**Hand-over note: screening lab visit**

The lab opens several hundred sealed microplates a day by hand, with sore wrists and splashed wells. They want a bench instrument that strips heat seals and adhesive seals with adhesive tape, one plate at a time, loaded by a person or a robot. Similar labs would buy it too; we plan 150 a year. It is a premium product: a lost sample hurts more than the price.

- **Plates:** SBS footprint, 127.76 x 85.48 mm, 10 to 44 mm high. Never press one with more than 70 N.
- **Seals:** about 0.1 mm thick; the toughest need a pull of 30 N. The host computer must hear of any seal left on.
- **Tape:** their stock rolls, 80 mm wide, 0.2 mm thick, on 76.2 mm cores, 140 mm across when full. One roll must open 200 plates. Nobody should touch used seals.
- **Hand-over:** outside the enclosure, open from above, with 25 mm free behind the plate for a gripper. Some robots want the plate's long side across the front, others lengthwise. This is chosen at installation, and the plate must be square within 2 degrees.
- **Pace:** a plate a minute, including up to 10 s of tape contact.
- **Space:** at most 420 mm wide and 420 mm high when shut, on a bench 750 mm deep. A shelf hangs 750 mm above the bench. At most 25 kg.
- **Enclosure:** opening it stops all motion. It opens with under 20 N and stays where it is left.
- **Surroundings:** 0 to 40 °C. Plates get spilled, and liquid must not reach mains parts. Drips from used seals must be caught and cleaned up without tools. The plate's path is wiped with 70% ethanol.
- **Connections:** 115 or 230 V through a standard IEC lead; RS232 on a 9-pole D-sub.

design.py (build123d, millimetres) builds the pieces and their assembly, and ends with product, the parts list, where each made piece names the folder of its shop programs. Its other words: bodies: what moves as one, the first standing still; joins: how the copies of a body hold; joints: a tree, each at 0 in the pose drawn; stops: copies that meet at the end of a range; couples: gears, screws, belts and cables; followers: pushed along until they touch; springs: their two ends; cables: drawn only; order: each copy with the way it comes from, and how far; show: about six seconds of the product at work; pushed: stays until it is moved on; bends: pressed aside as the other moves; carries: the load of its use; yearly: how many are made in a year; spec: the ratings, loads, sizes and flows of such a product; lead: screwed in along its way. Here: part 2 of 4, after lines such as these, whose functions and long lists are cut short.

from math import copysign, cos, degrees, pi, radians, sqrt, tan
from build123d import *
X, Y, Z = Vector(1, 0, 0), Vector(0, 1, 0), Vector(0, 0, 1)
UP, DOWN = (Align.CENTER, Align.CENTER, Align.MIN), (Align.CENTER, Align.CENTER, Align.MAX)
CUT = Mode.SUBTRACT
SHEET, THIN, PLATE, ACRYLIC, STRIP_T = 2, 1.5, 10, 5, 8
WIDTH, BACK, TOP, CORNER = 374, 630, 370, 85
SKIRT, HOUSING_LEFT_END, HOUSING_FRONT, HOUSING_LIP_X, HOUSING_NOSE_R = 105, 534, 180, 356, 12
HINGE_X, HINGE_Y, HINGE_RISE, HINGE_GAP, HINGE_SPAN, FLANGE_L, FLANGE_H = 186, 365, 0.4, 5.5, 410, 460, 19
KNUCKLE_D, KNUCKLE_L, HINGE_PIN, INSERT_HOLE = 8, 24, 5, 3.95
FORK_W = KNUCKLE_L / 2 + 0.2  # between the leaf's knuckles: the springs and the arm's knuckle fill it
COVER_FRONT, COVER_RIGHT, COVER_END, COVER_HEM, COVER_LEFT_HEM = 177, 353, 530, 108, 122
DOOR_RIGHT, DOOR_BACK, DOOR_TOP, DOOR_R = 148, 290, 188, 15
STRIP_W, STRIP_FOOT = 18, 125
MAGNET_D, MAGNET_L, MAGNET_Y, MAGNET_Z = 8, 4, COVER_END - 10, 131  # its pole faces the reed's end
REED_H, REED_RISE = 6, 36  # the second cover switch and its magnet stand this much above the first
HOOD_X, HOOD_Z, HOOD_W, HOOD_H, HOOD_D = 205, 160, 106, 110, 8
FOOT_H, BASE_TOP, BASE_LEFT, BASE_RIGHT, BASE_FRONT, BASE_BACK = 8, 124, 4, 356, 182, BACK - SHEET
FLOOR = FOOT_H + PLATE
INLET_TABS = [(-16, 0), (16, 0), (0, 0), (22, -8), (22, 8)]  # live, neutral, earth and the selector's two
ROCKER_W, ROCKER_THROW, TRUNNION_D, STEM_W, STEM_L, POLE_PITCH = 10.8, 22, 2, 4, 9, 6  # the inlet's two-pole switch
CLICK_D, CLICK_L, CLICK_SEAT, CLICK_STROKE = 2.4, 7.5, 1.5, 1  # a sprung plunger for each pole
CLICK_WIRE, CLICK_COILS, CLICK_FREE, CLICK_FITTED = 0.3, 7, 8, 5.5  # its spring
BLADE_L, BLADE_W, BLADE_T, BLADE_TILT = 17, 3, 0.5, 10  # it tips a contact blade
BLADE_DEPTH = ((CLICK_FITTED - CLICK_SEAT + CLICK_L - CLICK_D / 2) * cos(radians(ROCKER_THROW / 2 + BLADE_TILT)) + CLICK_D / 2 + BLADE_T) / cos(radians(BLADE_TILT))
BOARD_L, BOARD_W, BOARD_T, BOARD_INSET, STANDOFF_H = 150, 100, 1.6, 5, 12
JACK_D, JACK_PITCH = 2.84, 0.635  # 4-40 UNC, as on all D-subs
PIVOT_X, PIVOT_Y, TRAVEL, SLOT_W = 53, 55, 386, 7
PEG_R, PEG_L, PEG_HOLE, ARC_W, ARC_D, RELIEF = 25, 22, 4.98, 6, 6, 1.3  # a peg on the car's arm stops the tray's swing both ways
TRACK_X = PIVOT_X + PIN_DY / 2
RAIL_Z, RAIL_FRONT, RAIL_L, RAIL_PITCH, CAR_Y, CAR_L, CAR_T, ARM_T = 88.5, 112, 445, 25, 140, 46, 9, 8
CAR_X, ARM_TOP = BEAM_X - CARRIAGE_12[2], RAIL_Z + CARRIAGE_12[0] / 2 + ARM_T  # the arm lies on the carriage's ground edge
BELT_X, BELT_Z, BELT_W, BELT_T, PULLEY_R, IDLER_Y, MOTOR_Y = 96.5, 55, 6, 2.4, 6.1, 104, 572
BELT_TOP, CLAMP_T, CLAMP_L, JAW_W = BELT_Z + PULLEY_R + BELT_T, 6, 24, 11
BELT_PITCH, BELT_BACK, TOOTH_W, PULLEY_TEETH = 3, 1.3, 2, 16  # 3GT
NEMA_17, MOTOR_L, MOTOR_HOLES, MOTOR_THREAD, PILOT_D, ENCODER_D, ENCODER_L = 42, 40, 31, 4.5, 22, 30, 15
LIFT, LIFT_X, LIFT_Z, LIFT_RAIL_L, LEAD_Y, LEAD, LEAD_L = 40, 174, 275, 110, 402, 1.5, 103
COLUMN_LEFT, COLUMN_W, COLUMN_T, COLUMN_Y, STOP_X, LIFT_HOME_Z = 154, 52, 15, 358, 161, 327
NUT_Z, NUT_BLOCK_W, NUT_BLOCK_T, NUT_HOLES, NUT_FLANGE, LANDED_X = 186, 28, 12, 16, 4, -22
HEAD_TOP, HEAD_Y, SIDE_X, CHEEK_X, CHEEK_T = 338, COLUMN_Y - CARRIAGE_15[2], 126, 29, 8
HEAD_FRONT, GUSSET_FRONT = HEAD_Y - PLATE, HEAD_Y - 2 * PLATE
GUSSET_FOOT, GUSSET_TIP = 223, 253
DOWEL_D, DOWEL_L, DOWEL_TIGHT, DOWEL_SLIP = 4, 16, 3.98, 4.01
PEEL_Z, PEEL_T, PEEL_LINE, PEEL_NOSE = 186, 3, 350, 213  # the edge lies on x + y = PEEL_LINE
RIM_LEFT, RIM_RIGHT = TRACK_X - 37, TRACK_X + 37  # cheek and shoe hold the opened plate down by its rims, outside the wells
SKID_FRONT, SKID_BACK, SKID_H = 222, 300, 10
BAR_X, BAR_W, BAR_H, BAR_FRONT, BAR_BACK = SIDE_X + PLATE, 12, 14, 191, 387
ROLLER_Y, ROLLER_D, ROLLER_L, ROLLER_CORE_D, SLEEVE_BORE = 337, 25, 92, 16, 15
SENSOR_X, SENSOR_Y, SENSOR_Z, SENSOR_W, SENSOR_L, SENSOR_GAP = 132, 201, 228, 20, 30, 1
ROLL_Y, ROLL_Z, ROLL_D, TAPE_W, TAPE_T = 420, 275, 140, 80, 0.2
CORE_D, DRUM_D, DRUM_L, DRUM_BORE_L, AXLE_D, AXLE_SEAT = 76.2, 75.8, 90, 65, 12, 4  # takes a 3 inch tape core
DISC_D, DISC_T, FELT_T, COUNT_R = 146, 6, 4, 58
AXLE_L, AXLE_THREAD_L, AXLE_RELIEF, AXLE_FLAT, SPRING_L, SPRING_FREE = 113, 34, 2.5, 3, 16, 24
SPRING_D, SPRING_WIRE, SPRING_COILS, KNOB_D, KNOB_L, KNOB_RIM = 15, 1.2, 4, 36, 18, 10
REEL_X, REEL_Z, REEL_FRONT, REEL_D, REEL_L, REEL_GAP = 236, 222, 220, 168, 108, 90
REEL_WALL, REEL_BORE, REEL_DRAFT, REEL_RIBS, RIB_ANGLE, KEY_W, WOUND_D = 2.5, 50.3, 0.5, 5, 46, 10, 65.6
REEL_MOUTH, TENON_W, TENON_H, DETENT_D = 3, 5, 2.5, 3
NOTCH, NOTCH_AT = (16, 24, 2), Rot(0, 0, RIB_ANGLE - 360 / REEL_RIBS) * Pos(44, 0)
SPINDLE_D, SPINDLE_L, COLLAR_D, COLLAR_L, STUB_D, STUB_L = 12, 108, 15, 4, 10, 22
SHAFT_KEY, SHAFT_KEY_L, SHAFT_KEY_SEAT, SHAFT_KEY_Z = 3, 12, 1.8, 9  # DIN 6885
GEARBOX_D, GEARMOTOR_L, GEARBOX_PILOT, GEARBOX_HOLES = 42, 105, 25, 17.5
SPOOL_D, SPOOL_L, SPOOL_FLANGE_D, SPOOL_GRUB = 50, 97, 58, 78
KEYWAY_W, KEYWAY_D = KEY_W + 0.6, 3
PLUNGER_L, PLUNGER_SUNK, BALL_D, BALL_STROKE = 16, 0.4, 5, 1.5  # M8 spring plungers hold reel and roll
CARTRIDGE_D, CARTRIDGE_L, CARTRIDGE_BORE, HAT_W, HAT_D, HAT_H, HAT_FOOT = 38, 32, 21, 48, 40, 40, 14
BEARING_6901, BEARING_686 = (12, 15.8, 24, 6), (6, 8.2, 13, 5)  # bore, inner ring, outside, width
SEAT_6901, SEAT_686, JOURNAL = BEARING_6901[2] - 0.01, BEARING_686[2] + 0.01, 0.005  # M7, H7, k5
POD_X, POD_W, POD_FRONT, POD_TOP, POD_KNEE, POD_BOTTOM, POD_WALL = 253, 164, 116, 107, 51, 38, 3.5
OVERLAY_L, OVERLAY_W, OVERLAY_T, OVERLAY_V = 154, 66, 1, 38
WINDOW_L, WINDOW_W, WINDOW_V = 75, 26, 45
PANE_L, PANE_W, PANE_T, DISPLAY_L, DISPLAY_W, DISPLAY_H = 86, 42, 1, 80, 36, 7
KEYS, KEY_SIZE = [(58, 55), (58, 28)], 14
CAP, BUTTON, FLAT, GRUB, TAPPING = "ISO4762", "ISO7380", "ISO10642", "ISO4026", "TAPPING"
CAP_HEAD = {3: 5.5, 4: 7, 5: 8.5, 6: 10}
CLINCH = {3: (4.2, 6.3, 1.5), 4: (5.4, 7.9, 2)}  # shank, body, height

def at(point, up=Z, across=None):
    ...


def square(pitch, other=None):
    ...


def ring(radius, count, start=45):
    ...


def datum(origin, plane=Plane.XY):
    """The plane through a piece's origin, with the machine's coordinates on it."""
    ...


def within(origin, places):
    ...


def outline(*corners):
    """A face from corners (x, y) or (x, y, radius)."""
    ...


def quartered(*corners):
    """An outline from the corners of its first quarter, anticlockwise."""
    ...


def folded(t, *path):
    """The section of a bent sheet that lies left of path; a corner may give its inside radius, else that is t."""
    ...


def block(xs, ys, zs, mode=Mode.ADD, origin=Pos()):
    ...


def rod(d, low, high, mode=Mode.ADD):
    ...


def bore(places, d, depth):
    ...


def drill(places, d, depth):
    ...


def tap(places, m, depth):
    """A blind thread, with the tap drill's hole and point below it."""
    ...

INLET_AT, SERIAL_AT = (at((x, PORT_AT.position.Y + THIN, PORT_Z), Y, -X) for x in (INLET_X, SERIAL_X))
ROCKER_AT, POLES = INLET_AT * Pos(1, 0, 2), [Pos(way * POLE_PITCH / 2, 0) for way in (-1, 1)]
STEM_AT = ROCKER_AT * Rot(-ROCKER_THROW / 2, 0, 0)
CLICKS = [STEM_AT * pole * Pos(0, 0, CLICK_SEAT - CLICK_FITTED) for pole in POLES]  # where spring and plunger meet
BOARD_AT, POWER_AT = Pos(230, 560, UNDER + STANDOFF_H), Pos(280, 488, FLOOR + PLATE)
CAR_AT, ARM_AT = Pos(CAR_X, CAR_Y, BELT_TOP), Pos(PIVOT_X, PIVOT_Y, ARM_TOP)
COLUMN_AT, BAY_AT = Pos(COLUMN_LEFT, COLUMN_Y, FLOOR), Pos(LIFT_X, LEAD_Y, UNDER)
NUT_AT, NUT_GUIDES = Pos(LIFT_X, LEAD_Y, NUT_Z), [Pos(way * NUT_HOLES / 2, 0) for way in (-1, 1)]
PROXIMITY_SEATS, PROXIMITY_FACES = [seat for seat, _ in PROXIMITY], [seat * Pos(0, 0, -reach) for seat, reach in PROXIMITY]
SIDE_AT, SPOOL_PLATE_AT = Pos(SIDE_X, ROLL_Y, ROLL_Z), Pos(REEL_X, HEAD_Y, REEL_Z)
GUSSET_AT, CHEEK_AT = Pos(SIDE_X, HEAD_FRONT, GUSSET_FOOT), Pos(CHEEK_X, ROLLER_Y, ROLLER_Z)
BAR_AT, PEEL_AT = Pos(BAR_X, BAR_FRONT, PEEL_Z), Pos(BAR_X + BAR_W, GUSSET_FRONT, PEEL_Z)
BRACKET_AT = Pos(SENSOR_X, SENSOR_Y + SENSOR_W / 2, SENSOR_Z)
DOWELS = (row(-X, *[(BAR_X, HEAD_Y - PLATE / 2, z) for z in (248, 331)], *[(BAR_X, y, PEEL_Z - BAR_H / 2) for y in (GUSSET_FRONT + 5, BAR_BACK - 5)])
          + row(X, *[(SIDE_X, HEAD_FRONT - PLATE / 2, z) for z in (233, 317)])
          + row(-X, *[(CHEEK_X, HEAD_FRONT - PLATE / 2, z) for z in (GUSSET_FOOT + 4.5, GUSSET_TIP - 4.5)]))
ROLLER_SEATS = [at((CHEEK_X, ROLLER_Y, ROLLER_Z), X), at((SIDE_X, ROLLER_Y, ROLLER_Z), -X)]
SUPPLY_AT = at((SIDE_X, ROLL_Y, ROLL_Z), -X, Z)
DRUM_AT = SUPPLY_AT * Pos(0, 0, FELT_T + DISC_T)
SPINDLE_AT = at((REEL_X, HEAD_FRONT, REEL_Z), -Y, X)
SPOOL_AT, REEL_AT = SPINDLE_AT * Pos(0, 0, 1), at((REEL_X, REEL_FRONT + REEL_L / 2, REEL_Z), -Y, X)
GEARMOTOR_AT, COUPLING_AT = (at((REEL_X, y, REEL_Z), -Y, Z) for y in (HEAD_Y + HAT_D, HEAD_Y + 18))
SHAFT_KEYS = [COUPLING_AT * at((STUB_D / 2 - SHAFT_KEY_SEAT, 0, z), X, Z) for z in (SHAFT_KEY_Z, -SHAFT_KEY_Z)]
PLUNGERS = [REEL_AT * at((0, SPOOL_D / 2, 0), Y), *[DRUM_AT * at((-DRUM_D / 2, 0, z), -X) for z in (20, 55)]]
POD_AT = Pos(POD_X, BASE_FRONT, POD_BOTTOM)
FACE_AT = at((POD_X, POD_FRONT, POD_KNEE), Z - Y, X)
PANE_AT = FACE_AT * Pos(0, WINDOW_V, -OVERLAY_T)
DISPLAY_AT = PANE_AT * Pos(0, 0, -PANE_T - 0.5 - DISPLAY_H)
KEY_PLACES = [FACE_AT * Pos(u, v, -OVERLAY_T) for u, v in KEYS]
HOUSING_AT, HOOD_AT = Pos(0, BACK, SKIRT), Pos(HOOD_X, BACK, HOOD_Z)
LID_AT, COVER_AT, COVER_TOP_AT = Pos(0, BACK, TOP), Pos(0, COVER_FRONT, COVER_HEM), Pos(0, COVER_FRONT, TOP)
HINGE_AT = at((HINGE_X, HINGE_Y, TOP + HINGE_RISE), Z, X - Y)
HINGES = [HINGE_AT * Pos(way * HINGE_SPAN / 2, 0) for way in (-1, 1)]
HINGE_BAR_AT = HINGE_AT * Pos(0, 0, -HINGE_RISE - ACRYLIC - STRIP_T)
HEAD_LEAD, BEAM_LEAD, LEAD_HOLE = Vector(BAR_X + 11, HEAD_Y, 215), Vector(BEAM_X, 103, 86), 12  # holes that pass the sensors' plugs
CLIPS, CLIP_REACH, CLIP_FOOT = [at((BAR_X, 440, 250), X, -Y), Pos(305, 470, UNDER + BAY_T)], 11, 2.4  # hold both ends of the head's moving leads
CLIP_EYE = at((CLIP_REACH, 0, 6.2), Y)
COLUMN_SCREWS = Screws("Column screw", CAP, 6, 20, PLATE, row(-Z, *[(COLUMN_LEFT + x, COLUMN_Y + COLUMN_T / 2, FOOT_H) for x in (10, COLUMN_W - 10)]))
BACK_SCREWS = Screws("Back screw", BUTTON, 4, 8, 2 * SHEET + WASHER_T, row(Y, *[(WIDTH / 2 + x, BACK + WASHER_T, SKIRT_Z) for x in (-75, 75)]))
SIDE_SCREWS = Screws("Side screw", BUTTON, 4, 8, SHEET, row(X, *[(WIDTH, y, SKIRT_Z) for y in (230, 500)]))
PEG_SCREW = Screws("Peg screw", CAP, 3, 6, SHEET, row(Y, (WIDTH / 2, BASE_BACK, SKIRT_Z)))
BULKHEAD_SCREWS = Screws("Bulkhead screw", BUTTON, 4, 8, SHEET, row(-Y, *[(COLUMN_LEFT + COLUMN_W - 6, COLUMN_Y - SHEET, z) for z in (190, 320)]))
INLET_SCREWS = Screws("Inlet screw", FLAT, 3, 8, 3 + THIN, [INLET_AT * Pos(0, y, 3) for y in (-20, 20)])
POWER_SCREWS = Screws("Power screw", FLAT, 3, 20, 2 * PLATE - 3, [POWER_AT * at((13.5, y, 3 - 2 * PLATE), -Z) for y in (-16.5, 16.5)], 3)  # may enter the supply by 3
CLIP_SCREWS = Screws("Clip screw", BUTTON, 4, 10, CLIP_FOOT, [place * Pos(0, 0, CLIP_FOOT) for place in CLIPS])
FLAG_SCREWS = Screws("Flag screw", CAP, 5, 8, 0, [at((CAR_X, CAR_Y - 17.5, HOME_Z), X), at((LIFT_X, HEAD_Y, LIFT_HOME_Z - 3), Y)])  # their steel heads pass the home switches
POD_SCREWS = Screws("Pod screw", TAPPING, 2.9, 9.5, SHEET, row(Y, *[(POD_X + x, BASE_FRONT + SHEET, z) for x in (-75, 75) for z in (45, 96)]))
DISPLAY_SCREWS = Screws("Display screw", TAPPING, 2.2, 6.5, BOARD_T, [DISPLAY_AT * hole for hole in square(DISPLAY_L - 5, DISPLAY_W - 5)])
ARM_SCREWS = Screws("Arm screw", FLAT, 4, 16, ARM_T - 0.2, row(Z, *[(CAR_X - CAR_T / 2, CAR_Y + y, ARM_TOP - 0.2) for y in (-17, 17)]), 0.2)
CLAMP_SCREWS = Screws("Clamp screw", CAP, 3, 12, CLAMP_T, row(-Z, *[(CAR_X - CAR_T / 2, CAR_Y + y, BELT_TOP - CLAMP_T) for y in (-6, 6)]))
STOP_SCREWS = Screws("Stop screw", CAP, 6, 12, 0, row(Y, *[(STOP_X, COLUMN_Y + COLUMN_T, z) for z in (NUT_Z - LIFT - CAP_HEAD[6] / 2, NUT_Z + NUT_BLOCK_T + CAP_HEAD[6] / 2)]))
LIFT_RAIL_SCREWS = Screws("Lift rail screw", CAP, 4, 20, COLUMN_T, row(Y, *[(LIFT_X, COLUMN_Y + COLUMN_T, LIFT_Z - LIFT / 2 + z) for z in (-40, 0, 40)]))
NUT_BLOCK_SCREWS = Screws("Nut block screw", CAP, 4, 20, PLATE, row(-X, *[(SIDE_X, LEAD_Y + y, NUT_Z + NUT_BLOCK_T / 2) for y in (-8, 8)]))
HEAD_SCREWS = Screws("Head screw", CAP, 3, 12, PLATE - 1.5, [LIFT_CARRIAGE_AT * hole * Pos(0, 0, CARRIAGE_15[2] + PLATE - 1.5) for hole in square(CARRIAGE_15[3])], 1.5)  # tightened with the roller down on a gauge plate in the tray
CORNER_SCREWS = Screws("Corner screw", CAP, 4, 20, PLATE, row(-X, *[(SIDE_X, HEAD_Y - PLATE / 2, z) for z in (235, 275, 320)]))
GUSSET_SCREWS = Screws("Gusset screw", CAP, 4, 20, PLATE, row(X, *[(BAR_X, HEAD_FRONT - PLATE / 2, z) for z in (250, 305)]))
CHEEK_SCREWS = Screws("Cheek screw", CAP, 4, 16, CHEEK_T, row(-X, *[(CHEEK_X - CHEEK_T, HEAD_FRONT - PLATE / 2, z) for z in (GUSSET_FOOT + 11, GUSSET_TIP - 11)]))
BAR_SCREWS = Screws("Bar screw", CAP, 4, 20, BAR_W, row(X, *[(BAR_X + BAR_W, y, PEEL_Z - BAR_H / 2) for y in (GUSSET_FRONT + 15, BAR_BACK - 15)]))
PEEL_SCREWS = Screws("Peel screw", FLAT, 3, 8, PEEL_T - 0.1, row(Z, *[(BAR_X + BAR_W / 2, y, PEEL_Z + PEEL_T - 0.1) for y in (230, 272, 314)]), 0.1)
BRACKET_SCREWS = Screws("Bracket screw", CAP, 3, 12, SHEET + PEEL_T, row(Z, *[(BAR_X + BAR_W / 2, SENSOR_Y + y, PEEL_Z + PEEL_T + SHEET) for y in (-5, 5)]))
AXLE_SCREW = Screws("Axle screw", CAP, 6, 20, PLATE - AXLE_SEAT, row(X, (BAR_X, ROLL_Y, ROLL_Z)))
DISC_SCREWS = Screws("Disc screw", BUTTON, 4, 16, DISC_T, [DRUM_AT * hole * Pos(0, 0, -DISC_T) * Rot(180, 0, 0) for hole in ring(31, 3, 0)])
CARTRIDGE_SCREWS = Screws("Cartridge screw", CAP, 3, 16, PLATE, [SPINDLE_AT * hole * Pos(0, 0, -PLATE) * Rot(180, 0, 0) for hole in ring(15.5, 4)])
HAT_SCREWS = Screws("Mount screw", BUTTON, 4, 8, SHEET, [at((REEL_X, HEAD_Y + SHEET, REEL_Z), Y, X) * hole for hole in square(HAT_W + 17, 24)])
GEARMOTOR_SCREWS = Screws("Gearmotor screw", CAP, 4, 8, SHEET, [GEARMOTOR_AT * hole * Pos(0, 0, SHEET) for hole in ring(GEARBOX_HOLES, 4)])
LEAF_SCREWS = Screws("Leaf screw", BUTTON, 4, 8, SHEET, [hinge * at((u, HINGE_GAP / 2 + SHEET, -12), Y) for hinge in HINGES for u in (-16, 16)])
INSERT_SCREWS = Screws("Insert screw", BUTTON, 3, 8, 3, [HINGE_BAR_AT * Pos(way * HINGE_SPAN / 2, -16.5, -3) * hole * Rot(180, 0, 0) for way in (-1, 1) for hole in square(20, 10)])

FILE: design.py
def make_belt_clamp():
    with BuildPart() as p:
        block((-CAR_T, JAW_W), (-CLAMP_L / 2, CLAMP_L / 2), (-CLAMP_T, 0))
        block((1, JAW_W), (-CLAMP_L / 2, CLAMP_L / 2), (-BELT_BACK, 0), CUT)
        with BuildSketch(), Locations((JAW_W, 0)), GridLocations(0, BELT_PITCH, 1, CLAMP_L // BELT_PITCH - 1):
            SlotOverall(2 * (JAW_W - 2), TOOTH_W)  # take the belt's teeth
        extrude(amount=-BELT_T, mode=CUT)
        CLAMP_SCREWS.clear(CAR_AT)
    return p.part


def make_car_arm():
    left, right, front, back = PIVOT_X - 8, PIVOT_X + 8, CAR_Y - CAR_L / 2 - 1, CAR_Y + CAR_L / 2 + 1
    with BuildPart() as p:
        with BuildSketch(datum(ARM_AT)):
            add(outline((left, PIVOT_Y - 8, 7), (right, PIVOT_Y - 8, 7), (right, front - 16, 8), (CAR_X + 3, front, 3), (CAR_X + 3, back, 3), (CAR_X - 20, back, 8), (left, front, 20)))
        extrude(amount=-ARM_T)
        bore([Pos()], 5, ARM_T)
        bore([Pos(0, PEG_R)], PEG_HOLE, ARM_T)
        ARM_SCREWS.clear(ARM_AT)
    return p.part


# ---------------------------------------------------------------- elevator and head

def make_column():
    with BuildPart() as p:
        Box(COLUMN_W, COLUMN_T, HEAD_TOP - FLOOR, align=Align.MIN)
        LIFT_RAIL_SCREWS.clear(COLUMN_AT)
        bore(within(COLUMN_AT, PROXIMITY_SEATS[:1]), 8, COLUMN_T)  # M8 x 1
        STOP_SCREWS.thread(COLUMN_AT, COLUMN_T)
        for screws in (COLUMN_SCREWS, BULKHEAD_SCREWS):
            screws.thread(COLUMN_AT)
    return p.part


def make_nut_block():  # its lug runs between the heads of the stop screws
    half, root, lug, tip = NUT_BLOCK_W / 2, BAR_X - LIFT_X, STOP_X - LIFT_X, COLUMN_Y + COLUMN_T + 1.5 - LEAD_Y
    with BuildPart() as p:
        with BuildSketch():
            add(outline((root, -half), (lug - 7, -half, 6), (lug - 7, tip, 2), (lug + 7, tip, 2), (lug + 7, -half, 6), (half, -half, 8), (half, half, 8), (root, half)))
            Circle(5.75, mode=CUT)
            SlotCenterToCenter(NUT_HOLES + 1, 4.6, mode=CUT)  # the nut's guide screws slide here
        extrude(amount=NUT_BLOCK_T)
        bore(within(NUT_AT, PROXIMITY_SEATS[1:2]), 8, NUT_BLOCK_T)  # M8 x 1
        NUT_BLOCK_SCREWS.thread(NUT_AT)
    return p.part


def make_lift_flag():  # carries the head, and leaves the switch in the nut block when the roller lands
    with BuildPart() as p:
        with BuildSketch():
            with Locations((-7, 0)):
                RectangleRounded(42, 24, 4)
            Circle(5.2, mode=CUT)
            SlotCenterToCenter(NUT_HOLES, 3.1, mode=CUT)  # the guide screws' shoulders clamp it to the nut
        extrude(amount=SHEET)
    return p.part


def dowel_holes(origin):
    places = within(origin, DOWELS)
    bore([place * Pos(0, 0, PLATE) for place in places], DOWEL_TIGHT, PLATE)
    drill(places, DOWEL_SLIP, BAR_W)


def make_side_plate():
    foot = PEEL_Z - BAR_H
    with BuildPart() as p:
        with BuildSketch(datum(SIDE_AT, Plane.YZ)):
            add(outline((GUSSET_FRONT, foot, 2), (ROLL_Y + 5, foot, 15), (ROLL_Y + 35, ROLL_Z - 40, 30), (ROLL_Y + 35, HEAD_TOP, 30), (GUSSET_FRONT, HEAD_TOP, 2)))
        extrude(amount=PLATE)
        bore(within(SIDE_AT, [SUPPLY_AT]), AXLE_D + 0.1, AXLE_SEAT)
        bore(within(SIDE_AT, ROLLER_SEATS[1:]), SEAT_686, BEARING_686[3])
        bore(within(SIDE_AT, ROLLER_SEATS[1:]), 10, PLATE)
        bore(within(SIDE_AT, PROXIMITY_SEATS[2:]), 8, PLATE)  # M8 x 1
        dowel_holes(SIDE_AT)
        for screws in (AXLE_SCREW, CORNER_SCREWS, GUSSET_SCREWS, NUT_BLOCK_SCREWS):
            screws.clear(SIDE_AT)
        BAR_SCREWS.thread(SIDE_AT, PLATE)
        CLIP_SCREWS.thread(SIDE_AT, PLATE)
    return p.part


def make_spool_plate():
    with BuildPart() as p:
        with BuildSketch(datum(SPOOL_PLATE_AT, Plane.XZ)):
            add(outline((BAR_X, PEEL_Z + 1), (REEL_X + 46, PEEL_Z + 1, 10), (REEL_X + 46, REEL_Z + 30, 20), (REEL_X - 20, HEAD_TOP, 20), (BAR_X, HEAD_TOP)))
        extrude(amount=PLATE)
        bore([at((0, 0, 0), Y)], CARTRIDGE_BORE, PLATE)
        bore(within(SPOOL_PLATE_AT, [at(HEAD_LEAD, Y)]), LEAD_HOLE, PLATE)
        dowel_holes(SPOOL_PLATE_AT)
        FLAG_SCREWS.thread(SPOOL_PLATE_AT, PLATE)
        HEAD_SCREWS.clear(SPOOL_PLATE_AT)
        CARTRIDGE_SCREWS.clear(SPOOL_PLATE_AT)
        HAT_SCREWS.thread(SPOOL_PLATE_AT, PLATE)
        CORNER_SCREWS.thread(SPOOL_PLATE_AT)
    return p.part


def make_gusset():
    with BuildPart() as p:
        with BuildSketch(datum(GUSSET_AT, Plane.XZ)):
            add(outline((CHEEK_X, GUSSET_FOOT), (SIDE_X, GUSSET_FOOT), (SIDE_X, HEAD_TOP - 10), (SIDE_X - 12, HEAD_TOP - 10, 4), (CHEEK_X + 50, GUSSET_TIP + 20, 120), (CHEEK_X, GUSSET_TIP)))
        extrude(amount=PLATE)
        dowel_holes(GUSSET_AT)
        GUSSET_SCREWS.thread(GUSSET_AT)
        CHEEK_SCREWS.thread(GUSSET_AT)
    return p.part


def make_cheek():
    front, back, lip = GUSSET_FRONT - 2, ROLLER_Y + 10, PEEL_Z + SKID_H / 2
    with BuildPart() as p:
        with BuildSketch(datum(CHEEK_AT, Plane.YZ)):
            add(outline((SKID_FRONT, PEEL_Z, 2), (back, PEEL_Z, 10), (back, GUSSET_FOOT, 10), (HEAD_FRONT + 3, GUSSET_TIP, 3), (front, GUSSET_TIP, 3),
                        (front, PEEL_Z + SKID_H, 20), (SKID_FRONT, PEEL_Z + SKID_H, 2)))
        extrude(amount=-CHEEK_T)
        with BuildSketch(datum(CHEEK_AT, Plane.YZ)):
            add(outline((SKID_FRONT, PEEL_Z, 2), (SKID_BACK - 8, PEEL_Z, 20), (SKID_BACK, PEEL_Z + 2, 1), (SKID_BACK, lip, 1), (SKID_FRONT, lip)))  # lies over the plate's left rim
        extrude(amount=RIM_LEFT - CHEEK_X)
        bore(within(CHEEK_AT, ROLLER_SEATS[:1]), SEAT_686, BEARING_686[3])
        bore(within(CHEEK_AT, ROLLER_SEATS[:1]), 10, CHEEK_T)
        dowel_holes(CHEEK_AT)
        CHEEK_SCREWS.clear(CHEEK_AT)
    return p.part


def make_peel_bar():
    with BuildPart() as p:
        block((0, BAR_W), (0, BAR_BACK - BAR_FRONT), (-BAR_H, 0))
        dowel_holes(BAR_AT)
        BAR_SCREWS.clear(BAR_AT)
        PEEL_SCREWS.thread(BAR_AT)
        BRACKET_SCREWS.thread(BAR_AT)
    return p.part


PEEL_EDGE = [(CHEEK_X + 1, PEEL_LINE - CHEEK_X - 1), (PEEL_LINE - PEEL_NOSE, PEEL_NOSE)]
PEEL_BEVELS = [(PEEL_EDGE[0], X - Y, 1, 10), ((BAR_X + BAR_W, PEEL_NOSE), Y, 2.2, 20), ((BAR_X + BAR_W, GUSSET_FRONT), -X, 0.8, -20)]  # start, way, height, angle: peeling edge, tape's way off, plate's way in


def make_peel_plate(bevels=PEEL_BEVELS):
    with BuildPart() as p:
        with BuildSketch(datum(PEEL_AT)):
            add(outline(*PEEL_EDGE, (BAR_X + BAR_W, PEEL_NOSE, 2), (BAR_X + BAR_W, GUSSET_FRONT, 2), (CHEEK_X + 1, GUSSET_FRONT)))
        extrude(amount=PEEL_T)
        for start, way, height, angle in bevels:
            rise = copysign(PEEL_T, angle)
            with BuildSketch(*within(PEEL_AT, [at((*start, PEEL_Z + height), way, Z.cross(way))])):
                Polygon((0, 0), (rise / tan(radians(angle)), rise), (0, rise), align=None)
            extrude(amount=200, both=True, mode=CUT)
        PEEL_SCREWS.clear(PEEL_AT)
    return p.part


def make_shoe():  # lies over the plate's right rim, just ahead of where the seal's last corner lets go
    right, back, line = BAR_X + BAR_W, PEEL_NOSE - 1, PEEL_LINE - 6
    with BuildPart() as p:
        with BuildSketch(datum(BAR_AT)):
            add(outline((RIM_RIGHT, BAR_FRONT, 2), (right, BAR_FRONT, 2), (right, back, 1), (line - back, back, 3), (RIM_RIGHT, line - RIM_RIGHT, 1)))
        extrude(amount=PEEL_T)
        BRACKET_SCREWS.clear(BAR_AT)
    return p.part


def make_sensor_bracket():
    foot = PEEL_Z + PEEL_T + SHEET
    with BuildPart() as p:
        with BuildSketch(datum(BRACKET_AT, Plane.XZ)):
            add(folded(SHEET, (BAR_X + BAR_W, foot), (SENSOR_X, foot), (SENSOR_X, SENSOR_Z), (TRACK_X - SENSOR_W / 2, SENSOR_Z)))
        extrude(amount=SENSOR_W)
        fillet(p.edges().filter_by(Axis.Z).group_by(Axis.X)[0], 8)
        bore(within(BRACKET_AT, [Pos(TRACK_X, SENSOR_Y, SENSOR_Z)]), 8.5, SHEET)
        BRACKET_SCREWS.clear(BRACKET_AT)
    return p.part


def make_roller_core():
    half = (SIDE_X - CHEEK_X) / 2 - 0.1
    with BuildPart() as p:
        rod(BEARING_686[0] + JOURNAL, -half - 5, half + 5)
        rod(8, -half, half)
        rod(ROLLER_CORE_D, 1.5 - half, half - 1.5)
        chamfer(p.edges().filter_by(GeomType.CIRCLE).filter_by(lambda e: e.radius > 7 or abs(e.arc_center.Z) > half + 1), 0.5)
    return p.part


def make_roller_sleeve():
    with BuildPart() as p:
        rod(ROLLER_D, -ROLLER_L / 2, ROLLER_L / 2)
        rod(SLEEVE_BORE, -ROLLER_L / 2, ROLLER_L / 2, CUT)  # stretched over the core
    return p.part


def make_supply_axle():
    shoulder = AXLE_L - AXLE_THREAD_L - AXLE_RELIEF
    with BuildPart() as p:
        rod(AXLE_D, 0, shoulder)
        rod(8, shoulder, AXLE_L)  # M8
        chamfer(p.edges().filter_by(GeomType.CIRCLE).filter_by(lambda e: e.radius > 5 or e.arc_center.Z > shoulder + 1), 0.8)
        rod(8, shoulder, shoulder + AXLE_RELIEF, CUT)
        rod(6.2, shoulder, shoulder + AXLE_RELIEF)
        block((AXLE_FLAT + 0.2, 4), (-4, 4), (shoulder + 1, AXLE_L), CUT)  # keys the thrust washer
        tap([Rot(180, 0, 0)], 6, 15.5)
    return p.part


def make_supply_drum():
    with BuildPart() as p:
        rod(DRUM_D, 0, DRUM_L)
        chamfer(p.edges().sort_by(Axis.Z)[-1], 2)  # lead-in for the tape core
        tap(within(DRUM_AT, PLUNGERS[1:]), 8, PLUNGER_L + 2)
        rod(AXLE_D + 0.2, 0, DRUM_L, CUT)
        rod(50, DRUM_BORE_L, DRUM_L, CUT)
        DISC_SCREWS.thread(DRUM_AT)
    return p.part


def make_supply_flange():
    with BuildPart() as p:
        with BuildSketch():
            Circle(DISC_D / 2)
            Circle(AXLE_D / 2 + 1, mode=CUT)
            with PolarLocations(COUNT_R, 16):
                Circle(7, mode=CUT)  # an inductive switch counts these to gauge the tape that is left
        extrude(amount=-DISC_T)
        DISC_SCREWS.clear(DRUM_AT)
    return p.part


def make_friction_disc():
    with BuildPart() as p:
        rod(50, 0, FELT_T)
        rod(AXLE_D + 2, 0, FELT_T, CUT)
    return p.part


def make_thrust_washer():
    with BuildPart() as p:
        rod(8.3, 0, SHEET)
        block((AXLE_FLAT + 0.35, 5), (-5, 5), (0, SHEET), CUT)
        hole = p.part
        rod(28, 0, SHEET)
        add(hole, mode=CUT)
    return p.part


def make_clutch_spring():
    with BuildPart() as p:
        rod(SPRING_D, 0, SPRING_L)
        rod(SPRING_D - 2 * SPRING_WIRE, 0, SPRING_L, CUT)
    return p.part


def make_clutch_knob():
    with BuildPart() as p:
        rod(20, 0, KNOB_L)
        rod(KNOB_D, KNOB_L - KNOB_RIM, KNOB_L)  # knurled
        chamfer(p.edges().filter_by(GeomType.CIRCLE).filter_by(lambda e: e.radius > 15), 1)
        rod(8, 0, KNOB_L, CUT)  # M8
    return p.part


def make_spindle():
    end, key = -COLLAR_L - STUB_L, make_shaft_key()
    with BuildPart() as p:
        rod(SPINDLE_D - 0.03, 0, SPINDLE_L)
        rod(SPINDLE_D + JOURNAL, 0, CARTRIDGE_L)
        with Locations((0, 0, CARTRIDGE_L)):
            Cone((SPINDLE_D + JOURNAL) / 2, (SPINDLE_D - 0.03) / 2, 1, align=UP)  # leads the bearings on
        rod(COLLAR_D, -COLLAR_L, 0)
        rod(STUB_D, end, -COLLAR_L)
        ends = p.edges().filter_by(GeomType.CIRCLE).sort_by(Axis.Z)
        chamfer([ends[0], ends[-1]], 1)
        block((-6, 6), (SPINDLE_D / 2 - 1, 6), (SPOOL_GRUB - 5, SPOOL_GRUB + 7), CUT)  # flat for the drum's set screw
        add(within(SPINDLE_AT, SHAFT_KEYS)[0] * key, mode=CUT)
    return p.part


def make_cartridge():
    width = BEARING_6901[3]
    with BuildPart() as p:
        rod(CARTRIDGE_D, 0, CARTRIDGE_L)
        rod(CARTRIDGE_BORE, 0, CARTRIDGE_L, CUT)
        rod(SEAT_6901, 0, width + 0.1, CUT)
        rod(SEAT_6901, CARTRIDGE_L - width, CARTRIDGE_L, CUT)
        chamfer(p.edges().filter_by(GeomType.CIRCLE).filter_by(lambda e: abs(e.arc_center.Z - CARTRIDGE_L / 2) > 15), 0.4)
        CARTRIDGE_SCREWS.thread(SPINDLE_AT)
    return p.part


def make_take_up_drum():
    with BuildPart() as p:
        rod(SPOOL_D, 0, SPOOL_L)
        chamfer(p.edges().sort_by(Axis.Z)[-1], 2)
        rod(SPOOL_FLANGE_D, 0, 3)
        rod(SPINDLE_D, 0, SPOOL_L, CUT)
        rod(CARTRIDGE_D + 2, 0, CARTRIDGE_L, CUT)
        block((-KEYWAY_W / 2, KEYWAY_W / 2), (-SPOOL_D, KEYWAY_D - SPOOL_D / 2), (0, SPOOL_L), CUT)  # takes the reel's key
        bore([at((0, SPOOL_D / 2, SPOOL_GRUB), Y)], 6, SPOOL_D / 2)
        bore(within(SPOOL_AT, PLUNGERS[:1]), 8, SPOOL_D / 2)
    return p.part


def make_motor_mount():
    half, tip = HAT_W / 2, HAT_W / 2 + HAT_FOOT
    with BuildPart() as p:
        with BuildSketch():
            add(folded(SHEET, (tip, SHEET), (half, SHEET), (half, HAT_D), (-half, HAT_D), (-half, SHEET), (-tip, SHEET)))
        extrude(amount=HAT_H / 2, both=True)
        bore([at((0, HAT_D, 0), Y)], GEARBOX_PILOT + 0.2, SHEET)
        HAT_SCREWS.clear(SPOOL_PLATE_AT)
        GEARMOTOR_SCREWS.clear(SPOOL_PLATE_AT)
    return p.part


def make_reel_half():
    inner, outer, r, hub = REEL_GAP / 2, REEL_L / 2, REEL_D / 2, REEL_BORE / 2 + REEL_WALL
    floor, seat, slope, lean = inner + REEL_WALL, outer - REEL_MOUTH, tan(radians(REEL_DRAFT)), 0.1
    waist = REEL_BORE / 2 + seat * slope  # the bore is tightest under the flanges, so the reel bears at both its ends
    with BuildPart() as p:
        with BuildSketch(Plane.XZ):
            add(outline((waist, 0), (hub, 0), (hub + inner * slope, inner, 1), (r, inner), (r - lean, outer), (r - REEL_WALL + lean, outer), (r - REEL_WALL, floor, 1),
                        (hub + outer * slope, floor, 1), (hub + outer * slope - lean, outer), (REEL_BORE / 2 + 1, outer), (REEL_BORE / 2, seat)))
        revolve(axis=Axis.Z)
        with BuildSketch(Plane.XY.offset(inner)), Locations(NOTCH_AT):
            RectangleRounded(*NOTCH)
        extrude(amount=REEL_WALL, mode=CUT)
        with BuildSketch(Plane.XY.offset(floor)), PolarLocations((r + hub) / 2 - 0.5, REEL_RIBS, RIB_ANGLE):
            Rectangle(r - hub - 1, 2)
        extrude(amount=outer - floor, taper=1)
        with BuildSketch(Plane.XY.offset(seat)), Locations((0, 0.8 - REEL_BORE / 2)), GridLocations(KEY_W - 2.4, 0, 2, 1):
            Rectangle(2.4, 4)  # two ridges are the drive key
        extrude(amount=1 - seat, taper=REEL_DRAFT)
        with PolarLocations((waist + hub) / 2, 3):
            Box(1.6, TENON_W, TENON_H, align=DOWN)  # tenons and notches centre and clock the halves
        with PolarLocations(hub, 3, 60):
            Box(3 * REEL_WALL, TENON_W + 0.1, TENON_H + 0.2, align=UP, mode=CUT)
        bore([at((0, hub, 0), Y)], DETENT_D, REEL_WALL)  # the drum's plunger catches here
    return p.part


# ---------------------------------------------------------------- housing, cover and pod

def make_housing_wall():
    with BuildPart() as p:
        with BuildSketch(datum(HOUSING_AT)):
            add(folded(SHEET, (HOUSING_LIP_X, HOUSING_FRONT), (WIDTH, HOUSING_FRONT, HOUSING_NOSE_R - SHEET), (WIDTH, BACK, CORNER - SHEET), (0, BACK, CORNER - SHEET), (0, HOUSING_LEFT_END)))
        extrude(amount=TOP - SHEET - SKIRT)
        with BuildSketch(datum(HOUSING_AT, Plane.XZ)), Locations((HOOD_X, HOOD_Z + HOOD_H / 2 + 5)), GridLocations(0, 12, 1, 7):
            SlotOverall(HOOD_W - 26, 6)  # vents behind the hood
        extrude(amount=SHEET, mode=CUT)
        BACK_SCREWS.clear(HOUSING_AT)
        SIDE_SCREWS.clear(HOUSING_AT)
        bore(within(HOUSING_AT, PEG_SCREW.seats(-2 * SHEET)), 6.5, SHEET)
    return p.part


def make_housing_top():
    line, edge = HINGE_X + HINGE_Y + HINGE_GAP / sqrt(2), HINGE_GAP / 2
    hinge = Plane(*within(LID_AT, [HINGE_AT * Pos(0, 0, -HINGE_RISE)]))
    with BuildPart() as p:
        with BuildSketch(datum(LID_AT)):
            add(outline((0, HOUSING_LEFT_END), (line - HOUSING_LEFT_END, HOUSING_LEFT_END), (HOUSING_LIP_X, line - HOUSING_LIP_X), (HOUSING_LIP_X, HOUSING_FRONT),
                        (WIDTH, HOUSING_FRONT, HOUSING_NOSE_R), (WIDTH, BACK, CORNER), (0, BACK, CORNER)))
        extrude(amount=-SHEET)
        with BuildSketch(hinge):
            Rectangle(FLANGE_L + 2 * SHEET, 2 * (edge + 3 * SHEET))  # leaves a relief at each end of the flange
        extrude(amount=-SHEET, mode=CUT)
        with BuildSketch(Plane(hinge.origin, hinge.y_dir, hinge.x_dir)):
            add(folded(SHEET, (edge + 10, 0), (edge, 0), (edge, -FLANGE_H)))
        extrude(amount=FLANGE_L / 2, both=True)
        LEAF_SCREWS.clear(LID_AT)
    return p.part


def make_hood():
    with BuildPart() as p:
        with BuildSketch():
            add(folded(THIN, (HOOD_W / 2, 0), (HOOD_W / 2, HOOD_D), (-HOOD_W / 2, HOOD_D), (-HOOD_W / 2, 0)))
        extrude(amount=HOOD_H - 2.5 * THIN)
        with BuildSketch(Plane.YZ):
            add(folded(THIN, (HOOD_D, HOOD_H / 2), (HOOD_D, HOOD_H), (0, HOOD_H)))
        extrude(amount=HOOD_W / 2 - 2.5 * THIN, both=True)
    return p.part


def make_cover_wall():
    top = TOP - ACRYLIC
    with BuildPart() as p:
        with BuildSketch(datum(COVER_AT)):
            add(folded(ACRYLIC, (0, COVER_END), (0, COVER_FRONT, CORNER - ACRYLIC), (COVER_RIGHT, COVER_FRONT)))
        extrude(amount=top - COVER_HEM)
        block((0, DOOR_RIGHT), (0, BACK), (0, COVER_LEFT_HEM), CUT, COVER_AT)
        block((0, DOOR_RIGHT), (0, DOOR_BACK), (0, DOOR_TOP), CUT, COVER_AT)  # the plate passes here
        across = p.edges().filter_by(lambda e: abs(e.length - ACRYLIC) < 0.01 and e.center().Z < DOOR_TOP - COVER_HEM + 1)
        fillet(across.sort_by(Axis.Y)[:-1], DOOR_R)
    return p.part


def make_cover_top():
    line = HINGE_X + HINGE_Y - HINGE_GAP / sqrt(2)
    with BuildPart() as p:
        with BuildSketch(datum(COVER_TOP_AT)):
            add(outline((0, COVER_FRONT, CORNER), (COVER_RIGHT, COVER_FRONT), (COVER_RIGHT, line - COVER_RIGHT), (line - COVER_END, COVER_END), (0, COVER_END)))
        extrude(amount=-ACRYLIC)
        with BuildSketch(*within(COVER_TOP_AT, HINGES)):
            RectangleRounded(KNUCKLE_L + 2, KNUCKLE_D + 3, 2.5)  # room for the knuckles
        extrude(amount=-2 * ACRYLIC, mode=CUT)
    return p.part

def make_cover_strip():
    with BuildPart() as p:
        block((-STRIP_W / 2, STRIP_W / 2), (0, TOP - ACRYLIC - STRIP_FOOT), (0, STRIP_T))
        bore([Pos(0, MAGNET_Z - STRIP_FOOT + rise, STRIP_T) for rise in (0, REED_RISE)], MAGNET_D + 0.1, STRIP_T)  # take the interlock's magnets
    return p.part


def make_hinge_bar():  # spreads the hinges' torque along the cover's edge
    end, pad = HINGE_SPAN / 2 + 18, HINGE_SPAN / 2 - 18
    half = [(end, -6, 2), (end, -27, 6), (pad, -27, 6), (pad - 8, -19, 6)]
    with BuildPart() as p:
        with BuildSketch():
            add(outline(*reversed(half), *[(-x, y, r) for x, y, r in half]))
        extrude(amount=STRIP_T)
        bore(within(HINGE_BAR_AT, INSERT_SCREWS.seats()), INSERT_HOLE, STRIP_T)
    return p.part


def pod_section(inset):
    """The pod seen from its side, inset from its outer skin."""
    depth, height, knee, slant = BASE_FRONT - POD_FRONT, POD_TOP - POD_BOTTOM, POD_KNEE - POD_BOTTOM, inset * tan(radians(22.5))
    return outline((0, inset), (0, height - inset), (height - knee - depth + slant, height - inset), (inset - depth, knee - slant), (inset - depth, inset))


def make_pod():
    (face, pane), board = within(POD_AT, [FACE_AT, PANE_AT]), (PANE_AT.position - DISPLAY_AT.position).length + BOARD_T
    with BuildPart() as p:
        with BuildSketch(Plane.YZ):
            add(pod_section(0))
        extrude(amount=POD_W / 2, both=True)
        fillet(p.edges().filter_by(lambda e: e.center().Y < -1), 4)
        with BuildSketch(Plane.YZ):
            add(pod_section(POD_WALL))
        extrude(amount=POD_W / 2 - POD_WALL, both=True, mode=CUT)
        with Locations(*within(POD_AT, POD_SCREWS.seats())):
            Cylinder(4, 12, align=DOWN)
        with Locations(pane):
            Box(PANE_L + 4, PANE_W + 4, board + 8, align=DOWN)
            Box(PANE_L + 0.6, PANE_W + 0.6, PANE_T, align=DOWN, mode=CUT)
            Box(DISPLAY_L + 1, DISPLAY_W + 1, board, align=DOWN, mode=CUT)
            Box(DISPLAY_L - 12, DISPLAY_W + 1, board + 8, align=DOWN, mode=CUT)
        with BuildSketch(face), Locations((0, OVERLAY_V)):
            RectangleRounded(OVERLAY_L + 0.6, OVERLAY_W + 0.6, 6.3)
        extrude(amount=-OVERLAY_T, mode=CUT)
        with Locations(*within(POD_AT, KEY_PLACES)):
            Box(16.4, 16.4, 0.8, align=DOWN, mode=CUT)
            Box(13.3, 13.3, 6, align=DOWN, mode=CUT)
        POD_SCREWS.thread(POD_AT)
        DISPLAY_SCREWS.thread(POD_AT)
    return p.part


def make_window():
    with BuildPart() as p:
        with BuildSketch():
            RectangleRounded(PANE_L, PANE_W, 1)
        extrude(amount=-PANE_T)
    return p.part


def make_overlay():
    with BuildPart() as p:
        with BuildSketch():
            RectangleRounded(OVERLAY_L, OVERLAY_W, 6)
            with Locations((0, WINDOW_V - OVERLAY_V)):
                RectangleRounded(WINDOW_L, WINDOW_W, 4, mode=CUT)
            with Locations(*[(u, v - OVERLAY_V) for u, v in KEYS]):
                RectangleRounded(KEY_SIZE + 0.6, KEY_SIZE + 0.6, 3.8, mode=CUT)
        extrude(amount=-OVERLAY_T)
    return p.part


# ---------------------------------------------------------------- bought parts

def socket(across_flats, top, depth):
    with BuildPart() as p:
        with BuildSketch(Plane.XY.offset(top)):
            RegularPolygon(across_flats / 2, 6, major_radius=False)
        extrude(amount=-depth)
    return p.part


def make_screw(kind, m, length):
    head = {CAP: [(CAP_HEAD.get(m, 0) / 2, 0), (CAP_HEAD.get(m, 0) / 2, m)], GRUB: [], FLAT: [(1.12 * m, 0)],
            BUTTON: [(0.95 * m, 0), (0.87 * m, 0.22 * m), (0.4 * m, 0.55 * m)], TAPPING: [(0.95 * m, 0), (0.95 * m, 0.48 * m), (0.6 * m, 0.83 * m)]}[kind]
    top = head[-1][1] if head else 0
    with BuildPart() as p:
        with BuildSketch(Plane.XZ):
            Polygon((0, -length), (0.38 * m, -length), (m / 2, 0.12 * m - length), (m / 2, -0.62 * m * (kind == FLAT)), *head, (0, top), align=None)
        revolve(axis=Axis.Z)
        add(socket(m * (0.78 if kind == CAP else 0.55), top, 0.4 * m), mode=CUT)
    return p.part


def make_shoulder_screw(d, length):
    thread_l, head_d, head_h = {4: (7, 7, 3), 6: (9.5, 10, 4.5)}[d]
    with BuildPart() as p:
        rod(d - 1, -thread_l, 0)
        rod(d - 0.02, 0, length)
        rod(head_d, length, length + head_h)
        add(socket(d / 2, length + head_h, 2), mode=CUT)
    return p.part


def make_cable_clip():
    with BuildPart() as p:
        block((-5, CLIP_REACH - 3.5), (-5, 5), (0, CLIP_FOOT))
        with Locations(CLIP_EYE):
            Cylinder(6.2, 10)
            Cylinder(5, 10, mode=CUT)
        rod(4.3, 0, CLIP_FOOT, CUT)
    return p.part


def make_ring(inside, outside, height):
    with BuildPart() as p:
        rod(outside, 0, height)
        if inside:
            rod(inside, 0, height, CUT)
    return p.part


def make_dowel(d, length):
    with BuildPart() as p:
        rod(d, 0, length)
        chamfer(p.edges().filter_by(GeomType.CIRCLE), d / 10)
    return p.part


def make_nut(m, across_flats, height):
    with BuildPart() as p:
        add(socket(across_flats, height, height))
        rod(m, 0, height, CUT)
    return p.part


def make_jack_post():
    with BuildPart() as p:
        add(socket(5, 5, 5))
        rod(JACK_D, -5, 0)
        rod(JACK_D, 0.5, 5, CUT)
    return p.part


def make_shaft_key():
    with BuildPart() as p:
        with BuildSketch():
            SlotOverall(SHAFT_KEY_L, SHAFT_KEY)
        extrude(amount=SHAFT_KEY)
    return p.part


def make_plunger():
    with BuildPart() as p:
        rod(8, -PLUNGER_L, 0)
        rod(BALL_D + 0.05, -BALL_D - 0.5, 0, CUT)
        block((-4, 4), (-0.6, 0.6), (-1, 0), CUT)
    return p.part


def make_ball():
    with BuildPart() as p:
        Sphere(BALL_D / 2)
    return p.part


def make_insert():
    with BuildPart() as p:
        rod(4, -6, 0)
        rod(3, -6, 0, CUT)
    return p.part


def make_clinch_nut(m):
    shank, body, height = CLINCH[m]
    with BuildPart() as p:
        rod(shank, -0.9, 0)
        rod(body, 0, height)
        rod(m, -0.9, height, CUT)
    return p.part


def make_foot():
    with BuildPart() as p:
        Cone(11, 12.5, FOOT_H, align=UP)
        rod(4.5, 0, FOOT_H, CUT)
        rod(10, 0, FOOT_H - 3, CUT)
    return p.part


def make_bumper():
    with BuildPart() as p:
        Cone(4.2, 5, 3, align=DOWN)
    return p.part


def make_grommet(d, wall):
    with BuildPart() as p:
        rod(d, -wall / 2, wall / 2)
        rod(d + 3, wall / 2, wall / 2 + 1.5)
        rod(d + 1.6, -wall / 2 - 1.5, -wall / 2)
        rod(d - 4, -5, 5, CUT)
    return p.part


def make_rail(size, length, holes):
    width, height = size
    with BuildPart() as p:
        Box(width, length, height, align=UP)
        with Locations(*[(way * width / 2, 0, height - 2.5) for way in (-1, 1)]):
            Box(2, length, 2, mode=CUT)
        bore([Pos(0, y, height) for y in holes], 4, height)
    return p.part


def make_carriage(size, rail):
    width, length, height, pitch, depth = size
    with BuildPart() as p:
        block((-width / 2, width / 2), (-length / 2, length / 2), (3.5, height))
        Box(rail[0] + 0.1, length, rail[1] + 0.05, align=UP, mode=CUT)
        with Locations(*[(way * rail[0] / 2, 0, rail[1] - 2.5) for way in (-1, 1)]):
            Box(1.9, length, 1.9)
        bore([hole * Pos(0, 0, height) for hole in square(pitch)], 3, depth)
    return p.part


def make_stepper(shaft_d):
    with BuildPart() as p:
        Box(NEMA_17, NEMA_17, MOTOR_L, align=DOWN)
        chamfer(p.edges().filter_by(Axis.Z), 3)
        block((NEMA_17 / 2, NEMA_17 / 2 + 4), (-8, 8), (-MOTOR_L, 10 - MOTOR_L))  # socket
        rod(ENCODER_D, -MOTOR_L - ENCODER_L, -MOTOR_L)
        rod(PILOT_D, 0, 2)
        rod(shaft_d + 0.1, -20, 2, CUT)
        bore(square(MOTOR_HOLES), 3, MOTOR_THREAD)
    return p.part


def make_gearmotor():
    with BuildPart() as p:
        rod(GEARBOX_D, -GEARMOTOR_L, 0)
        rod(ENCODER_D, -GEARMOTOR_L - ENCODER_L, -GEARMOTOR_L)
        rod(GEARBOX_PILOT, 0, 2)
        rod(STUB_D + 0.1, -20, 2, CUT)
        bore(ring(GEARBOX_HOLES, 4), 4, 10)
    return p.part


def make_gearmotor_shaft():
    key = make_shaft_key()
    with BuildPart() as p:
        rod(STUB_D, -19.9, 20)
        add(within(GEARMOTOR_AT, SHAFT_KEYS)[1] * key, mode=CUT)
    return p.part


def make_shaft(d, length, flat=0):
    with BuildPart() as p:
        rod(d, -19.9, length)
        if flat:
            block((d / 2 - 0.5, d), (-d, d), (length - flat, length), CUT)
    return p.part


def make_pulley(bore_d, hub):
    with BuildPart() as p:
        rod(18, -4.9, 5.1)
        rod(18, -3.7, 3.9, CUT)
        rod(2 * PULLEY_R, -4, 4)  # teeth
        if hub:
            rod(16, 5, 11)
            bore([at((8, 0, 8), X)], 3, 8)
        rod(bore_d, -5, 11, CUT)
    return p.part


def make_belt():
    with BuildPart() as p:
        with BuildSketch(Plane.YZ):
            SlotCenterToCenter(MOTOR_Y - IDLER_Y, 2 * (PULLEY_R + BELT_T))
            SlotCenterToCenter(MOTOR_Y - IDLER_Y, 2 * PULLEY_R, mode=CUT)
        extrude(amount=BELT_W / 2, both=True)
    return p.part


def make_coupling():
    with BuildPart() as p:
        add(make_ring(STUB_D + 0.02, 25, 30).moved(Pos(0, 0, -15)))
        block((0, STUB_D / 2 + 1.4), (-SHAFT_KEY / 2, SHAFT_KEY / 2), (-15, 15), CUT)
        bore([at((12.5, 0, z), X) for z in (-SHAFT_KEY_Z, SHAFT_KEY_Z)], 4, 12.5)
    return p.part


def make_lift_nut():
    with BuildPart() as p:
        rod(22, -NUT_FLANGE, 0)
        rod(10.2, 0, 11)
        rod(8, -NUT_FLANGE, 11, CUT)
        bore(NUT_GUIDES, 3, NUT_FLANGE)
    return p.part


def make_small_box(xs, ys, height, holes):
    with BuildPart() as p:
        block(xs, ys, (0, height))
        bore([Pos(x, y, height) for x, y in holes], 3.2, height)
    return p.part


def make_power_supply():
    with BuildPart() as p:
        Box(129, 97, 30, align=UP)
        block((-64.5, -50), (-48.5, 48.5), (16, 30), CUT)  # terminal strip
        bore(within(POWER_AT, POWER_SCREWS.seats()), 3, 4)
    return p.part


def make_inlet():
    (pivot,), tip, fall = within(INLET_AT, [ROCKER_AT]), BLADE_L / 2, tan(radians(BLADE_TILT))
    chamber = [(0, 0), (1.5, -3), (tip - 2, -3), *[(y, -y * fall) for y in (tip - 2, tip + 0.1)], (tip + 0.1, 4)]
    with BuildPart() as p:
        with BuildSketch():
            add(quartered((30, 16, 1), (0, 25.5, 8)))
        extrude(amount=3)
        with BuildSketch(Plane.XY.offset(5)):
            RectangleRounded(56.6, 27.6, 2)
        extrude(amount=-35)
        with BuildSketch(Plane.XY.offset(5)):
            Polygon((-26, -7), (-21, -12.2), (-9.5, -12.2), (-9.5, 12.2), (-21, 12.2), (-26, 7), align=None)  # IEC C14
        extrude(amount=-17, mode=CUT)
        with Locations((-15.5, -7, -12), (-15.5, 7, -12), (-19.5, 0, -12)):
            Box(4, 2, 15, align=UP)
        block((-4.5, 6.5), (-9, 9), (-3, 5), CUT)  # rocker's well
        with Locations(pivot * Rot(0, 90, 0)):
            Cylinder(TRUNNION_D / 2 + 0.02, ROCKER_W + 3, mode=CUT)
        with Locations(*[pivot * Rot(way * ROCKER_THROW / 2, 0, 0) for way in (-1, 1)]):
            Box(ROCKER_W + 0.2, STEM_W, STEM_L + 0.5, align=DOWN, mode=CUT)  # its walls stop the rocker's stem
        with BuildSketch(*[pivot * pole * at((0, 0, -BLADE_DEPTH), X, Y) for pole in POLES]):
            Polygon(*chamber, *[(-y, z) for y, z in reversed(chamber[1:])], align=None)  # the blades' rest, fulcrum and fixed contacts, in one with the body
        extrude(amount=BLADE_W / 2 + 0.1, both=True, mode=CUT)  # a wall stays between the poles
        block((18, 21), (-4.5, 4.5), (4, 5), CUT)  # window of the voltage selector
        block((26, 28.3), (-4, 4), (3.5, 5), CUT)  # notch of the fuse door
        with Locations(*[(x, y, -30) for x, y in INLET_TABS]):
            Box(6.3, 0.8, 8, align=DOWN)
        INLET_SCREWS.clear(INLET_AT)
    return p.part


def make_rocker():
    with BuildPart() as p:
        with BuildSketch(Plane.YZ):
            Polygon((-7.5, -2), (0, -4.9), (7.5, -2), (7.5, 3), (0, 3.5), (-7.2, 5.9), align=None)
        extrude(amount=ROCKER_W / 2, both=True)
        with Locations(Rot(0, 90, 0)):
            Cylinder(TRUNNION_D / 2, ROCKER_W + 2.6)
        with Locations(*within(ROCKER_AT, [STEM_AT])):
            Box(ROCKER_W, STEM_W, STEM_L, align=DOWN)
        bore([place * Pos(0, 0, CLICK_FITTED) for place in within(ROCKER_AT, CLICKS)], CLICK_D + 0.1, CLICK_SEAT + STEM_L)
    return p.part


def make_rocker_plunger():
    with BuildPart() as p:
        rod(CLICK_D, CLICK_D / 2 - CLICK_L, 0)
        with Locations((0, 0, CLICK_D / 2 - CLICK_L)):
            Sphere(CLICK_D / 2)
    return p.part


def make_contact_blade():
    with BuildPart() as p:
        Box(BLADE_W, BLADE_L, BLADE_T, align=UP)
    return p.part


def make_serial_socket():
    with BuildPart() as p:
        block((-6.25, 6.25), (-15.4, 15.4), (-THIN - 4, -THIN))
        with BuildSketch(Plane.XY.offset(-12)):
            RectangleRounded(8, 16.4, 2)  # D-sub 9
        extrude(amount=16.5)
        bore([Pos(0, y, -THIN) for y in (-12.5, 12.5)], JACK_D, 4)
    return p.part


def make_serial_adapter():
    with BuildPart() as p:
        block((-8, 8), (-16.5, 16.5), (5, 13))
        block((-8, 8), (-9.5, 9.5), (0.5, 50))
        fillet(p.edges().filter_by(Axis.Z), 1.5)
        block((-4.1, 4.1), (-8.3, 8.3), (0, 4.6), CUT)
        block((-6, 6), (-5, 4), (36, 50), CUT)  # RJ45
        bore([Pos(0, y, 13) for y in (-12.5, 12.5)], 3.2, 8)
    return p.part


def make_thumb_screw():
    with BuildPart() as p:
        rod(JACK_D, -11.5, 0)
        rod(3.8, 0, 30)
        rod(5.4, 30, 40)
        block((-3, 3), (-0.4, 0.4), (38.5, 40), CUT)
    return p.part


def make_display():
    with BuildPart() as p:
        Box(DISPLAY_L, DISPLAY_W, BOARD_T, align=DOWN)
        Box(71.3, 26.3, DISPLAY_H, align=UP)
        Box(40, 18, 8, align=DOWN)
        DISPLAY_SCREWS.clear(DISPLAY_AT)
    return p.part


def make_key_body():
    with BuildPart() as p:
        Box(16, 16, 0.8, align=DOWN)
        Box(13, 13, 12, align=DOWN)
        with BuildSketch(Plane.XZ):
            Polygon((-7.1, OVERLAY_T - POD_WALL), (-6.5, -6), (6.5, -6), (7.1, OVERLAY_T - POD_WALL), align=None)  # snap barbs
        extrude(amount=2.5, both=True)
        Box(6.1, 6.1, 6, align=DOWN, mode=CUT)
    return p.part


def make_key():
    with BuildPart() as p:
        with BuildSketch(Plane.XY.offset(0.5)):
            RectangleRounded(KEY_SIZE, KEY_SIZE, 3.5)
        extrude(amount=1.5)
        block((-3, 3), (-3, 3), (-5, 0.5))
    return p.part


def make_hinge_leaf():
    half, back = KNUCKLE_L / 2, HINGE_GAP / 2
    with BuildPart() as p:
        block((-half, half), (back - 4, back), (-17, 0))
        block((-21, 21), (back - 6, back), (-17, -7))
        with Locations(Rot(0, 90, 0)):
            Cylinder(KNUCKLE_D / 2, KNUCKLE_L)
            Cylinder(20, FORK_W, mode=CUT)
            Cylinder(HINGE_PIN / 2, KNUCKLE_L)  # riveted in both knuckles, it takes the springs' thrust
        bore([at((u, back, -12), Y) for u in (-16, 16)], 4, 6)
    return p.part
